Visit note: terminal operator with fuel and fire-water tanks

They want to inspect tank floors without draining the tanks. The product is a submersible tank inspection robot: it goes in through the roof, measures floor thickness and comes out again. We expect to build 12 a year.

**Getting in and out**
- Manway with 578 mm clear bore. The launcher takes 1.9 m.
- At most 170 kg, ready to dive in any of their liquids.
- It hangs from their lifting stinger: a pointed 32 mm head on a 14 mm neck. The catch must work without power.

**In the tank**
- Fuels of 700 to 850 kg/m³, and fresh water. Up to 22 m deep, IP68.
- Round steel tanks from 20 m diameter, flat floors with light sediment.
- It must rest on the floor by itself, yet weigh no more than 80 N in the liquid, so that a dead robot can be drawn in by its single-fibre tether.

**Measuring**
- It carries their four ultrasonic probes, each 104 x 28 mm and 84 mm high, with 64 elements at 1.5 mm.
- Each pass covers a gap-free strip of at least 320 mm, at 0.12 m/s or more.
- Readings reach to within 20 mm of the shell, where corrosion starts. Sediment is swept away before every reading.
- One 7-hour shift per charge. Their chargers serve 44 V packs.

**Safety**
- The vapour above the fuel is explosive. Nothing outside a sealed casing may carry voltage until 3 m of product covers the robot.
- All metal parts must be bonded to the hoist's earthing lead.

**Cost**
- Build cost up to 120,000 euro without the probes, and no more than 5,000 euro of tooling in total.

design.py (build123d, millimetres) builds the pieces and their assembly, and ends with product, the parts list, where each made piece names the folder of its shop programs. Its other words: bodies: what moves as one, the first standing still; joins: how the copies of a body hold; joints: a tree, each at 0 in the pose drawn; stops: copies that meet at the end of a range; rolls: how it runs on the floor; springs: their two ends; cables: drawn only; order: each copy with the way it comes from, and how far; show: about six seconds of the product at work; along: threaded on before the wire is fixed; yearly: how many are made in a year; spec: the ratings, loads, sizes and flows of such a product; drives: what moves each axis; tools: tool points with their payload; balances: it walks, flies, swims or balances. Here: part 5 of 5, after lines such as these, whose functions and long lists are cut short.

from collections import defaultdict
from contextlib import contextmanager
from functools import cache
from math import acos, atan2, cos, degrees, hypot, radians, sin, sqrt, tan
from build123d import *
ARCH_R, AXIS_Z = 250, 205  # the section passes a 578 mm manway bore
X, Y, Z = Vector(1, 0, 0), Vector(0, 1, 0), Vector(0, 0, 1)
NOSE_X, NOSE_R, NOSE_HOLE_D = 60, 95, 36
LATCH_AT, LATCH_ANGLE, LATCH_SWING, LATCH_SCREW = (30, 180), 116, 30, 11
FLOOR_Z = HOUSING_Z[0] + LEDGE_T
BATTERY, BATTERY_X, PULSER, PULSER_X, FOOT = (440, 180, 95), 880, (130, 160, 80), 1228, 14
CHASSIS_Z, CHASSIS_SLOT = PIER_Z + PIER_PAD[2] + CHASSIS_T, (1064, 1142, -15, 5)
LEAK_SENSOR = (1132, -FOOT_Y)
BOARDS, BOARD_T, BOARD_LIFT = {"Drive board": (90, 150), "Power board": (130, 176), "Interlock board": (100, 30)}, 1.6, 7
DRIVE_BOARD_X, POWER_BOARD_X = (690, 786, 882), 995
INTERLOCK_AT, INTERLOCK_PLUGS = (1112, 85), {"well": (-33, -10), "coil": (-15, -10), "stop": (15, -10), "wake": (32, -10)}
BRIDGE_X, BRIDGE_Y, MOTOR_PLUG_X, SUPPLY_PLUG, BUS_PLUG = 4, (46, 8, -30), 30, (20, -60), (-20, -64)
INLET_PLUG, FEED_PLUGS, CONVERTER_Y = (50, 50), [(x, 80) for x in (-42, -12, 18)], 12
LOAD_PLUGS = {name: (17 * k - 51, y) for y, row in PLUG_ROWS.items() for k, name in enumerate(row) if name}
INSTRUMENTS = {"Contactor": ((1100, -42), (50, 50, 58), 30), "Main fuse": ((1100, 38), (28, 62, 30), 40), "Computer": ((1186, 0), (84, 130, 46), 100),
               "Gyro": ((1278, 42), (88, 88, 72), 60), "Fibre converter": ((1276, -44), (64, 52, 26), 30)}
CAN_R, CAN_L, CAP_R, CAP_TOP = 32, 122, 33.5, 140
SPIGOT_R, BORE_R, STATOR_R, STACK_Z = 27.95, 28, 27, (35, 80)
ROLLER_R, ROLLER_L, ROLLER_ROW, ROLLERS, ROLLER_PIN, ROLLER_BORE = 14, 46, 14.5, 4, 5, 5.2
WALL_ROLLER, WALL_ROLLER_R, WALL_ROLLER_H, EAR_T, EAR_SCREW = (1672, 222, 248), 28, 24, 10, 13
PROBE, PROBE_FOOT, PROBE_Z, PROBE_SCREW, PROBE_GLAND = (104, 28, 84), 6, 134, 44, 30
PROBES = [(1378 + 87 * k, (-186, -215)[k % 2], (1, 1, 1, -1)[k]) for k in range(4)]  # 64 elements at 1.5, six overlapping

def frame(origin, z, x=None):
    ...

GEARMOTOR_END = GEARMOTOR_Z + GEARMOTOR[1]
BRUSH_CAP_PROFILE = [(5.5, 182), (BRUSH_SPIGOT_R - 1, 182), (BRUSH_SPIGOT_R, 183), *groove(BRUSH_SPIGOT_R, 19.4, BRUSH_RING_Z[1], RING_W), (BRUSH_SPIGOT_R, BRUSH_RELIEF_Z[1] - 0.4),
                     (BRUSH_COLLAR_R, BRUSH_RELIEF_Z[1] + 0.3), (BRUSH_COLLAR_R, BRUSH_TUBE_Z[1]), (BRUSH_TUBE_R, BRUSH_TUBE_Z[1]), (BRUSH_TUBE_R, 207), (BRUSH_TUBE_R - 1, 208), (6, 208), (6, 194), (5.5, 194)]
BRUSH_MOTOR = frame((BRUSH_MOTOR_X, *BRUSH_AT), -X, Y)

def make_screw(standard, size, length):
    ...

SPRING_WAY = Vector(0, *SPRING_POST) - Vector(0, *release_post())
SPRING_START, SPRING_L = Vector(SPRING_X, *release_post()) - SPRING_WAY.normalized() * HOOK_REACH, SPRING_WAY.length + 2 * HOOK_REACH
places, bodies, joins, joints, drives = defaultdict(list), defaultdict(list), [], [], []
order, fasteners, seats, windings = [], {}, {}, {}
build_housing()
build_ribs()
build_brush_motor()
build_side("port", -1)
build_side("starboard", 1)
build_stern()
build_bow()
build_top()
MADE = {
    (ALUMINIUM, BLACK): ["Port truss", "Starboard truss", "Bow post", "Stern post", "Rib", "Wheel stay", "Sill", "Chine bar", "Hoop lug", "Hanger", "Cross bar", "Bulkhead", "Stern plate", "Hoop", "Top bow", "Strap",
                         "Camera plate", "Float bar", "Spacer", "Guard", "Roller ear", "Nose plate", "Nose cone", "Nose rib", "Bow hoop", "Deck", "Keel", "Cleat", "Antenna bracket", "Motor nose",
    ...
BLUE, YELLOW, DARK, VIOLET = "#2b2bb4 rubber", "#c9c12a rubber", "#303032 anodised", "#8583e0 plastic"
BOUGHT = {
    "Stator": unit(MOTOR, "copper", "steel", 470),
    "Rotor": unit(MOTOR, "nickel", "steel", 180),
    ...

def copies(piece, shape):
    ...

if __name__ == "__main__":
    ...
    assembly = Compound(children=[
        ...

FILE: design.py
        *copies("Flush screw M5x35", make_screw("ISO10642", 5, 35)),  # Flush screw M5x35
        *copies("Set screw M4x4", make_screw("ISO4026", 4, 4)),  # Set screw M4x4
        *copies("Set screw M4x8", make_screw("ISO4026", 4, 8)),  # Set screw M4x8
        *copies("Cap screw M3x10", make_screw("ISO4762", 3, 10)),  # Cap screw M3x10
        *copies("Cap screw M4x8", make_screw("ISO4762", 4, 8)),  # Cap screw M4x8
        *copies("Cap screw M5x6", make_screw("ISO4762", 5, 6)),  # Cap screw M5x6
        *copies("Cap screw M5x8", make_screw("ISO4762", 5, 8)),  # Cap screw M5x8
        *copies("Cap screw M5x10", make_screw("ISO4762", 5, 10)),  # Cap screw M5x10
        *copies("Cap screw M5x16", make_screw("ISO4762", 5, 16)),  # Cap screw M5x16
        *copies("Cap screw M5x20", make_screw("ISO4762", 5, 20)),  # Cap screw M5x20
        *copies("Cap screw M5x25", make_screw("ISO4762", 5, 25)),  # Cap screw M5x25
        *copies("Cap screw M5x30", make_screw("ISO4762", 5, 30)),  # Cap screw M5x30
        *copies("Cap screw M5x35", make_screw("ISO4762", 5, 35)),  # Cap screw M5x35
        *copies("Cap screw M5x40", make_screw("ISO4762", 5, 40)),  # Cap screw M5x40
        *copies("Cap screw M5x50", make_screw("ISO4762", 5, 50)),  # Cap screw M5x50
        *copies("Cap screw M6x12", make_screw("ISO4762", 6, 12)),  # Cap screw M6x12
        *copies("Cap screw M6x20", make_screw("ISO4762", 6, 20)),  # Cap screw M6x20
        *copies("Cap screw M6x25", make_screw("ISO4762", 6, 25)),  # Cap screw M6x25
        *copies("Cap screw M8x25", make_screw("ISO4762", 8, 25)),  # Cap screw M8x25
        *copies("Cap screw M8x30", make_screw("ISO4762", 8, 30)),  # Cap screw M8x30
        *copies("Button screw M3x8", make_screw("ISO7380", 3, 8)),  # Button screw M3x8
        *copies("Button screw M3x10", make_screw("ISO7380", 3, 10)),  # Button screw M3x10
        *copies("Button screw M4x8", make_screw("ISO7380", 4, 8)),  # Button screw M4x8
        *copies("Button screw M4x10", make_screw("ISO7380", 4, 10)),  # Button screw M4x10
        *copies("Button screw M4x12", make_screw("ISO7380", 4, 12)),  # Button screw M4x12
        *copies("Button screw M5x12", make_screw("ISO7380", 5, 12)),  # Button screw M5x12
        *copies("Button screw M5x16", make_screw("ISO7380", 5, 16)),  # Button screw M5x16
        *copies("Button screw M5x20", make_screw("ISO7380", 5, 20)),  # Button screw M5x20
        *copies("Button screw M5x45", make_screw("ISO7380", 5, 45)),  # Button screw M5x45
        *copies("Button screw M6x8", make_screw("ISO7380", 6, 8)),  # Button screw M6x8
        *copies("Button screw M6x20", make_screw("ISO7380", 6, 20)),  # Button screw M6x20
        *copies("Button screw M8x16", make_screw("ISO7380", 8, 16)),  # Button screw M8x16
        *copies("Button screw M8x20", make_screw("ISO7380", 8, 20)),  # Button screw M8x20
    ])

# ================================================================ Cables
BOARD_TOP = CHASSIS_Z + BOARD_LIFT + BOARD_T
for number, (x, feed) in enumerate(zip(DRIVE_BOARD_X, FEED_PLUGS), 1):
    seats.update({f"drive {number} bridge {k}": Pos(x + MOTOR_PLUG_X, y, BOARD_TOP) for k, y in enumerate(BRIDGE_Y, 1)})
    seats.update({f"drive {number} {name}": Pos(x + u, v, BOARD_TOP) for name, (u, v) in (("supply", SUPPLY_PLUG), ("bus", BUS_PLUG))})
    seats[f"feed {number}"] = Pos(POWER_BOARD_X + feed[0], feed[1], BOARD_TOP)
seats.update({name + " plug": Pos(POWER_BOARD_X + u, v, BOARD_TOP) for name, (u, v) in LOAD_PLUGS.items()})
seats.update({f"inlet {pole}": Pos(POWER_BOARD_X + INLET_PLUG[0], INLET_PLUG[1] + dy, BOARD_TOP) for pole, dy in (("plus", -3.6), ("minus", 3.6))})
seats.update({f"battery {pole}": Pos(BATTERY_X + dx, -4.5, FLOOR_Z + BATTERY[2]) for pole, dx in (("minus", 195), ("return", 203), ("plus", 211))})
seats.update({f"pulser {k}": frame((PULSER_X + PULSER[0] / 2, 26 * k - 86, FLOOR_Z + 46), X) for k in range(1, 6)})
seats["battery charge"] = frame((BATTERY_X + BATTERY[0] / 2, 50, FLOOR_Z + 70), X)
seats["battery gauge"] = frame((BATTERY_X + BATTERY[0] / 2, -10, FLOOR_Z + 70), X)
seats["leak"] = Pos(LEAK_SENSOR[0], LEAK_SENSOR[1] + 16, FLOOR_Z + 16)
seats.update({"interlock " + name: Pos(INTERLOCK_AT[0] + u, INTERLOCK_AT[1] + v, BOARD_TOP) for name, (u, v) in INTERLOCK_PLUGS.items()})
for plug, pins in (("wake", {"deck": 0, "return": 2, "depth": 3}), ("coil", {"coil minus": 0, "coil plus": 3})):
    seats.update({"interlock " + name: seats["interlock " + plug] * Pos(2.5 * (pin - 1.5), 0, 0) for name, pin in pins.items()})
seats.update({name: seats["charge inside"] * Pos(dx, 0, 0) for name, dx in (("charge pair", -1.5), ("charge pilot", 3))})
seats["pulser supply"] = frame((PULSER_X - PULSER[0] / 2, -4.5, FLOOR_Z + 60), -X)
seats.update({f"depth switch {k} {lead}": seats[f"depth switch {k} inside"] * Pos(0, dy, 0) for k in (1, 2) for lead, dy in (("in", -2.5), ("out", 2.5))})
TERMINALS = {"Main fuse": {"in": (0, 20), "out": (0, -20), "tap": (8, 0)}, "Contactor": {"in": (12, 0), "out": (-12, 0), "coil plus": (6, -17), "coil minus": (-6, -17)},
             "Computer": {"supply": (-28, -45), "net": (28, 45), "radio": (-28, 20)}, "Gyro": {"supply": (-28, -10)},
             "Fibre converter": {"supply": (-22, -14), "fibre": (-22, 14), "net 1": (-4, -14), "net 2": (-4, 14), "net 3": (16, -14), "net 4": (16, 14)}}
for name, terminals in TERMINALS.items():
    (x, y), size, _ = INSTRUMENTS[name]
    seats.update({f"{name} {terminal}": Pos(x + u, y + v, CHASSIS_Z + size[2]) for terminal, (u, v) in terminals.items()})
BEND = 3.5  # bend radius, in cable diameters
RED, SOOT, SLATE = "red rubber", "black rubber", "grey rubber"


def lead(start, end, d, finish, outs, corners=(), bend=BEND):
    """A cable from seat to seat. It runs straight out of each by outs, and is rounded at every corner."""
    points = [seats[start].position, (seats[start] * Pos(0, 0, outs[0])).position, *map(Vector, corners), (seats[end] * Pos(0, 0, outs[1])).position, seats[end].position]
    through, r = [(points[0], (points[1] - points[0]).normalized())], bend * d
    for before, corner, after in zip(points, points[1:], points[2:]):
        a, b = (corner - before).normalized(), (after - corner).normalized()
        angle = acos(min(1, a.dot(b)))
        if angle > 0.01:
            inward, first, steps = (b - a * a.dot(b)).normalized(), corner - a * r * tan(angle / 2), int(angle / radians(30)) + 1
            through += [(first + (a * sin(t) + inward * (1 - cos(t))) * r, a * cos(t) + inward * sin(t)) for t in (angle * k / steps for k in range(steps + 1))]
    through.append((points[-1], (points[-1] - points[-2]).normalized()))
    return {"d": d, "finish": finish, "through": [["frame", list(point), list(way)] for point, way in through]}


def tail(at, z0, z1):
    """A motor's own lead, straight up to its connector."""
    way = list((at * Pos(Z)).position - at.position)
    return {"d": 5, "finish": SOOT, "through": [["frame", list((at * Pos(0, 0, z)).position), way] for z in (z0, z1)]}


# Rails
#   44 V, 45 A peak: battery, 50 A main fuse, contactor, power board. Each drive board's feed has a 15 A fuse and a soft-start switch, so that the contactor doesn't close on its capacitors.
#   12 V, three of 5 A, each from a converter with a 2.5 A input fuse: one for lights, sonars, log and pressure sensor; one for computer, gyro, switch and leak sensor; one for pulser and latch.
#     Every load has a fuse of its own, self-resetting and of 1.5 A at most for those in the liquid.
#   12 V 0.3 A and 3.3 V 0.1 A on each drive board: gates, Hall sensors and controller. Its lamp is for the bench, with the lid off.
#     Each motor's Hall supply has its own diode, 47 ohms and 50 mA self-resetting fuse: a shorted cable takes 0.23 A until that trips, and stops only its own motor.
#   Charging, 50.4 V 10 A: the capped socket on the transom, through the aft wall to the battery's own input, whose diode keeps the pins dead. At 270 W a charge lasts 8 hours; the battery's gauge reports on the CAN bus.
# Stop circuit: the fuse's 0.5 A tap, both depth switches in series, the interlock board, the contactor's coil. All of that is inside the housing, which is filled with nitrogen through its vacuum port.
#   The depth switches lie 1.42 m below the nose as the robot hangs. Set to open 7 kPa above 4.42 m of the tank's own liquid, they stay open until 3 m of it covers the nose.
#   Until they close no lead outside the housing has any voltage, so the robot passes the vapour dead; on the way up the computer shuts down 10 kPa above their setting, at 7 m in petrol and 6.2 in water, before they open.
#   The stop button's loop leaves behind the depth switches, through 20 kilohms (2.5 mA), on two cores, each in a screen at the battery's minus. It feeds only the gates of the coil's two transistors: cut or pinched, it switches off.
#   The button latches, and is also the off switch. On deck, for tests, radio, mission and data, the charger's pilot core stands in for the depth switches; it comes off with the cable.
#   The power board cuts the three drive feeds within 0.6 s if the computer hangs or the operator's stop opens the fibre converter's contact.
#   A dark fibre leaves that contact as it is, and the robot swims back to its stinger. So it does with a leak, and 4 minutes after a leak or a hang the interlock board opens the contactor
#   and keeps it open until the depth switches have opened. A dead robot, 60 N heavy as drawn, is drawn in by its tether.
# Motors: each has an eight-core cable (three phases of 4.6 A peak, three filtered Hall signals and their supply) to one bridge of 6.5 A peak.
#   A thruster's bridge limits at 5.8 A. The brush's limits at 2 A, or 3 N m, and is switched off if its Hall signals stand still for a second.
#   Drive board 1: the fore heave pair and bow sway. Board 2: the surge pair and the brush. Board 3: the aft heave pair and stern sway. They share the CAN bus with the computer.
# Latch, lights, sonars, log, gyro and pressure sensor: four cores (12 V and RS-485) to the power board, and on to the computer. Latch, scanning sonar, log and gyro each have a bus to themselves.
#   The latch needs power only to let go under the liquid: dead, its spring shuts it and it still catches the stinger.
# Cameras: powered Ethernet from the switch. Probes: 64 coaxial lines each, with common screens, to the pulser. Antenna: coaxial to the computer.
# Tether: the site's fibre is plugged into the socket on the nose cone's flat, with its grip shackled to the starboard eye; the robot's own lead runs on to the switch.
cables = [
    *[tail(at, STACK_Z[1] + 7, CAP_TOP - 12) for at in windings.values()],
    tail(BRUSH_MOTOR, GEARMOTOR_END + 6, BRUSH_CAP_PROFILE[-3][1] - 12),
    lead("port fore heave", "port fore heave port", 12, BLUE, (118, 91)),
    lead("port aft heave", "port aft heave port", 12, BLUE, (96, 33), [(1590, -196, 232)], bend=5),
    lead("starboard fore heave", "starboard fore heave port", 12, BLUE, (75, 43), [(470, 148, 247)]),
    lead("port surge", "port surge port", 10, BLUE, (55, 46), [(660, -126, 68), (615, -126, 68)]),
    lead("starboard surge", "starboard surge port", 10, BLUE, (55, 36), [(660, 153, 68), (618, 153, 68), (583, 140, 67)]),
    lead("brush", "brush port", 10, BLUE, (213, 36), [(765, 126, 68), (615, 126, 68)]),
    lead("bow sway", "bow sway port", 10, BLUE, (103, 25)),
    lead("stern sway", "stern sway port", 10, BLUE, (76, 15)),
    lead("tether", "tether port", 6, YELLOW, (10, 7), [(108, 0, 258), (142, -34, 210), (200, -34, 202), (379, 31, 146)]),
    lead("Doppler log", "Doppler log port", 6, BLUE, (57, 85)),
    lead("latch", "latch port", 6, BLUE, (5, 8), [(414, 40, 115)]),
    lead("forward sonar", "forward sonar port", 6, BLUE, (12, 10), [(327, -99, 199)]),
    lead("port sonar", "port sonar port", 6, BLUE, (22, 53)),
    lead("antenna", "antenna port", 6, BLUE, (9, 13), [(418, -53, 272)]),
    lead("starboard sonar", "starboard sonar port", 6, BLUE, (21, 14), [(404, 62, 291)]),
    lead("bow light", "bow light port", 6, BLUE, (24, 13), [(422, 82, 241)]),
    lead("bow camera", "bow camera port", 6, BLUE, (21, 146)),
    lead("scanning sonar", "scanning sonar port", 6, BLUE, (13, 18)),
    lead("stern camera", "stern camera port", 6, BLUE, (25, 56), [(1447, -13, 362), (1466, -4, 321), (1509, 14, 225), (1491, 16, 181)]),
    lead("stern light", "stern light port", 6, BLUE, (31, 56), [(1507, 44, 225), (1491, 48, 181)]),
    lead("switch box", "switch box port", 6, BLUE, (12, 56), [(1573, 72, 274), (1491, 80, 181)]),
    lead("starboard aft heave", "starboard aft heave port", 10, BLUE, (32, 5), [(1503, 26, 149)]),
    lead("charge", "charge port", 8, BLUE, (8, 8), [(1576, 16, 163), (1510, 15, 124)]),
    lead("probe 1", "probe 1 port", 6, BLUE, (37, 42), [(1432, -139, 156)]),
    lead("probe 2", "probe 2 port", 6, BLUE, (44, 42)),
    lead("probe 3", "probe 3 port", 6, BLUE, (28, 17), [(1559, -167, 169), (1548, -159, 163), (1516, -159, 163)]),
    lead("probe 4", "probe 4 port", 6, BLUE, (23, 17), [(1563, -187, 170), (1554, -165, 163), (1510, -165, 163)]),
    lead("battery plus", "Main fuse in", 6.5, RED, (53, 33)),
    lead("Main fuse out", "Contactor in", 6.5, RED, (20, 63)),
    lead("Contactor out", "inlet plus", 6.5, RED, (44, 29)),
    lead("battery minus", "inlet minus", 6.5, SOOT, (10, 17), [(1064, 41, 239)]),
    lead("Main fuse tap", "depth switch 1 in", 2, RED, (17, 5), [(1238, 92, 224), (1333, 83, 171)]),
    lead("depth switch 1 out", "depth switch 2 in", 2, RED, (9, 9)),
    lead("depth switch 2 out", "interlock depth", 2, RED, (5, 11), [(1325, 101, 176), (1209, 87, 186)]),
    lead("charge pilot", "interlock deck", 2, RED, (8, 7), [(1316, 90, 197), (1202, 100, 203)]),
    lead("battery return", "interlock return", 2, SOOT, (3, 14), [(1084, 28, 214)]),
    lead("switch box inside", "interlock stop", 4, SLATE, (8, 15), [(1329, 97, 176), (1226, 91, 194)]),
    lead("interlock coil plus", "Contactor coil plus", 2, RED, (33, 5), [(1101, -10, 262)]),
    lead("interlock coil minus", "Contactor coil minus", 2, SOOT, (31, 11), [(1095, 14, 248)]),
    lead("interlock plug", "interlock well", 3, SLATE, (22, 9), [(1053, 8, 207)]),
    lead("feed 1", "drive 1 supply", 6, RED, (32, 32)),
    lead("bus 1 plug", "drive 1 bus", 4, SLATE, (23, 23), [(815, -78, 216)]),
    lead("feed 2", "drive 2 supply", 6, RED, (32, 32)),
    lead("bus 2 plug", "drive 2 bus", 4, SLATE, (30, 24)),
    lead("feed 3", "drive 3 supply", 6, RED, (32, 32), [(938, -16, 212)]),
    lead("bus 3 plug", "drive 3 bus", 4, SLATE, (35, 23)),
    lead("starboard fore heave inside", "drive 1 bridge 1", 6, SOOT, (13, 39), [(633, 47, 194)]),
    lead("bow sway inside", "drive 1 bridge 2", 6, SOOT, (13, 39), [(634, 13, 194)]),
    lead("port fore heave inside", "drive 1 bridge 3", 6, SOOT, (13, 38), [(635, -55, 196)]),
    lead("starboard surge inside", "drive 2 bridge 1", 6, SOOT, (16, 34), [(629, 67, 196)]),
    lead("brush inside", "drive 2 bridge 2", 6, SOOT, (13, 32), [(644, 49, 210)]),
    lead("port surge inside", "drive 2 bridge 3", 6, SOOT, (16, 34), [(629, -67, 196)]),
    lead("stern sway inside", "drive 3 bridge 1", 6, SOOT, (9, 45), [(1305, 96, 192)]),
    lead("starboard aft heave inside", "drive 3 bridge 2", 6, SOOT, (10, 37), [(1280, -8, 229)]),
    lead("port aft heave inside", "drive 3 bridge 3", 6, SOOT, (17, 37), [(1270, -33, 257)]),
    lead("Doppler log inside", "Doppler log plug", 4, SLATE, (9, 26), [(661, -40, 226)]),
    lead("latch inside", "latch plug", 4, SLATE, (11, 35), [(644, -26, 221)]),
    lead("forward sonar inside", "forward sonar plug", 4, SLATE, (11, 19), [(637, -1, 205), (887, -42, 230)]),
    lead("port sonar inside", "port sonar plug", 4, SLATE, (6, 39), [(665, -93, 201)]),
    lead("starboard sonar inside", "starboard sonar plug", 4, SLATE, (7, 33), [(696, -50, 234)]),
    lead("bow light inside", "bow light plug", 4, SLATE, (7, 25), [(647, 5, 198)]),
    lead("scanning sonar inside", "scanning sonar plug", 4, SLATE, (7, 42), [(670, 68, 215)]),
    lead("stern light inside", "stern light plug", 4, SLATE, (12, 22), [(1319, 43, 262)]),
    lead("pressure sensor inside", "pressure sensor plug", 4, SLATE, (7, 21), [(1183, -76, 260)]),
    lead("Computer supply", "Computer plug", 6, SLATE, (66, 32)),
    lead("Gyro supply", "Gyro plug", 4, SLATE, (19, 26)),
    lead("Fibre converter supply", "Fibre converter plug", 4, SLATE, (20, 19), [(1091, -62, 241)]),
    lead("charge pair", "battery charge", 5, RED, (7, 3), [(1295, 25, 154), (1170, 41, 155)]),
    lead("pulser supply", "Pulser plug", 4, SLATE, (7, 35), [(1091, -13, 184)]),
    lead("battery gauge", "gauge plug", 4, SLATE, (24, 45), [(1068, 11, 252)]),
    lead("leak", "leak plug", 3, SLATE, (5, 22), [(1113, -10, 173), (1109, 1, 190)]),
    lead("probe 1 inside", "pulser 1", 5, SOOT, (4, 4)),
    lead("probe 2 inside", "pulser 2", 5, SOOT, (7, 7)),
    lead("probe 3 inside", "pulser 3", 5, SOOT, (6, 6)),
    lead("probe 4 inside", "pulser 4", 5, SOOT, (7, 7)),
    lead("tether inside", "Fibre converter fibre", 3, YELLOW, (8, 20), [(677, 19, 279)]),
    lead("antenna inside", "Computer radio", 3, SOOT, (6, 29), [(664, -26, 217)]),
    lead("bow camera inside", "Fibre converter net 1", 4, SLATE, (7, 22), [(752, -25, 275)]),
    lead("Computer net", "Fibre converter net 2", 4, SLATE, (20, 15)),
    lead("stern camera inside", "Fibre converter net 3", 4, SLATE, (10, 49)),
    lead("pulser 5", "Fibre converter net 4", 4, SLATE, (11, 40), [(1334, 4, 175)]),
]

SCAN = 375
product = {
    "name": "Submersible tank inspection robot",
    "yearly": 12,
    "pieces": {**{name: {"folder": name.lower().removeprefix("dark ").replace(" ", "_"), "material": material, "finish": finish} for (material, finish), names in MADE.items() for name in names}, **BOUGHT},
    "bodies": {"frame": [], **bodies},
    "joins": joins,
    "joints": joints,
    "drives": drives,
    "stops": [{"joint": "latch", "at": 0, "between": ["Release post-1", "Nose plate-1"]}],
    "springs": [{"copy": "Latch spring-1", "from": ["frame", SPRING_START + SPRING_WAY.normalized() * SPRING_L], "to": ["latch", SPRING_START]}],
    "cables": cables,
    "order": order,
    "balances": True,
    "rolls": {"along": [0, 1, 0], "wheels": [[f"{name} wheel", *[bodies[f"{name} wheel roller {k + 1}"][0] for k in range(2 * ROLLERS)]] for name in ("port", "starboard", "stern")]},
    "tools": [{"on": "Probe carrier-1", "at": [PROBES[1][0], -200, PROBE_Z - PROBE[2]], "payload_kg": 2.5}],  # the four probes
    "show": [
        {"move": {"latch": -LATCH_SWING}, "seconds": 1},
        {"move": {f"{side} {end} heave": 1440 * hand for side, end, hand in [("port", "fore", 1), ("starboard", "fore", -1), ("port", "aft", -1), ("starboard", "aft", 1)]}, "seconds": 1.5, "steady": True},
        {"move": {"port surge": 1440, "starboard surge": -1440}, "seconds": 1.5, "steady": True},
        {"move": {"bow sway": 2160, "stern sway": -2160, "port surge": 2520, "starboard surge": -2520, "brush": -1440, "roll": SCAN,
                  **{f"{name} wall roller": -round(degrees(SCAN / WALL_ROLLER_R)) for name in ("port", "starboard")}}, "seconds": 2.5, "steady": True},
    ],
    "spec": {"grams": 122000, "size": [1700, None, 450], "volts": 44, "ip": 68,
             "loads": [{"on": "Latch jaw-1", "newtons": 1200, "way": [-1, 0, 0], "at": [NOSE_X - 1, 13, AXIS_Z + 6]}]},  # it hangs from the lifting stinger
}
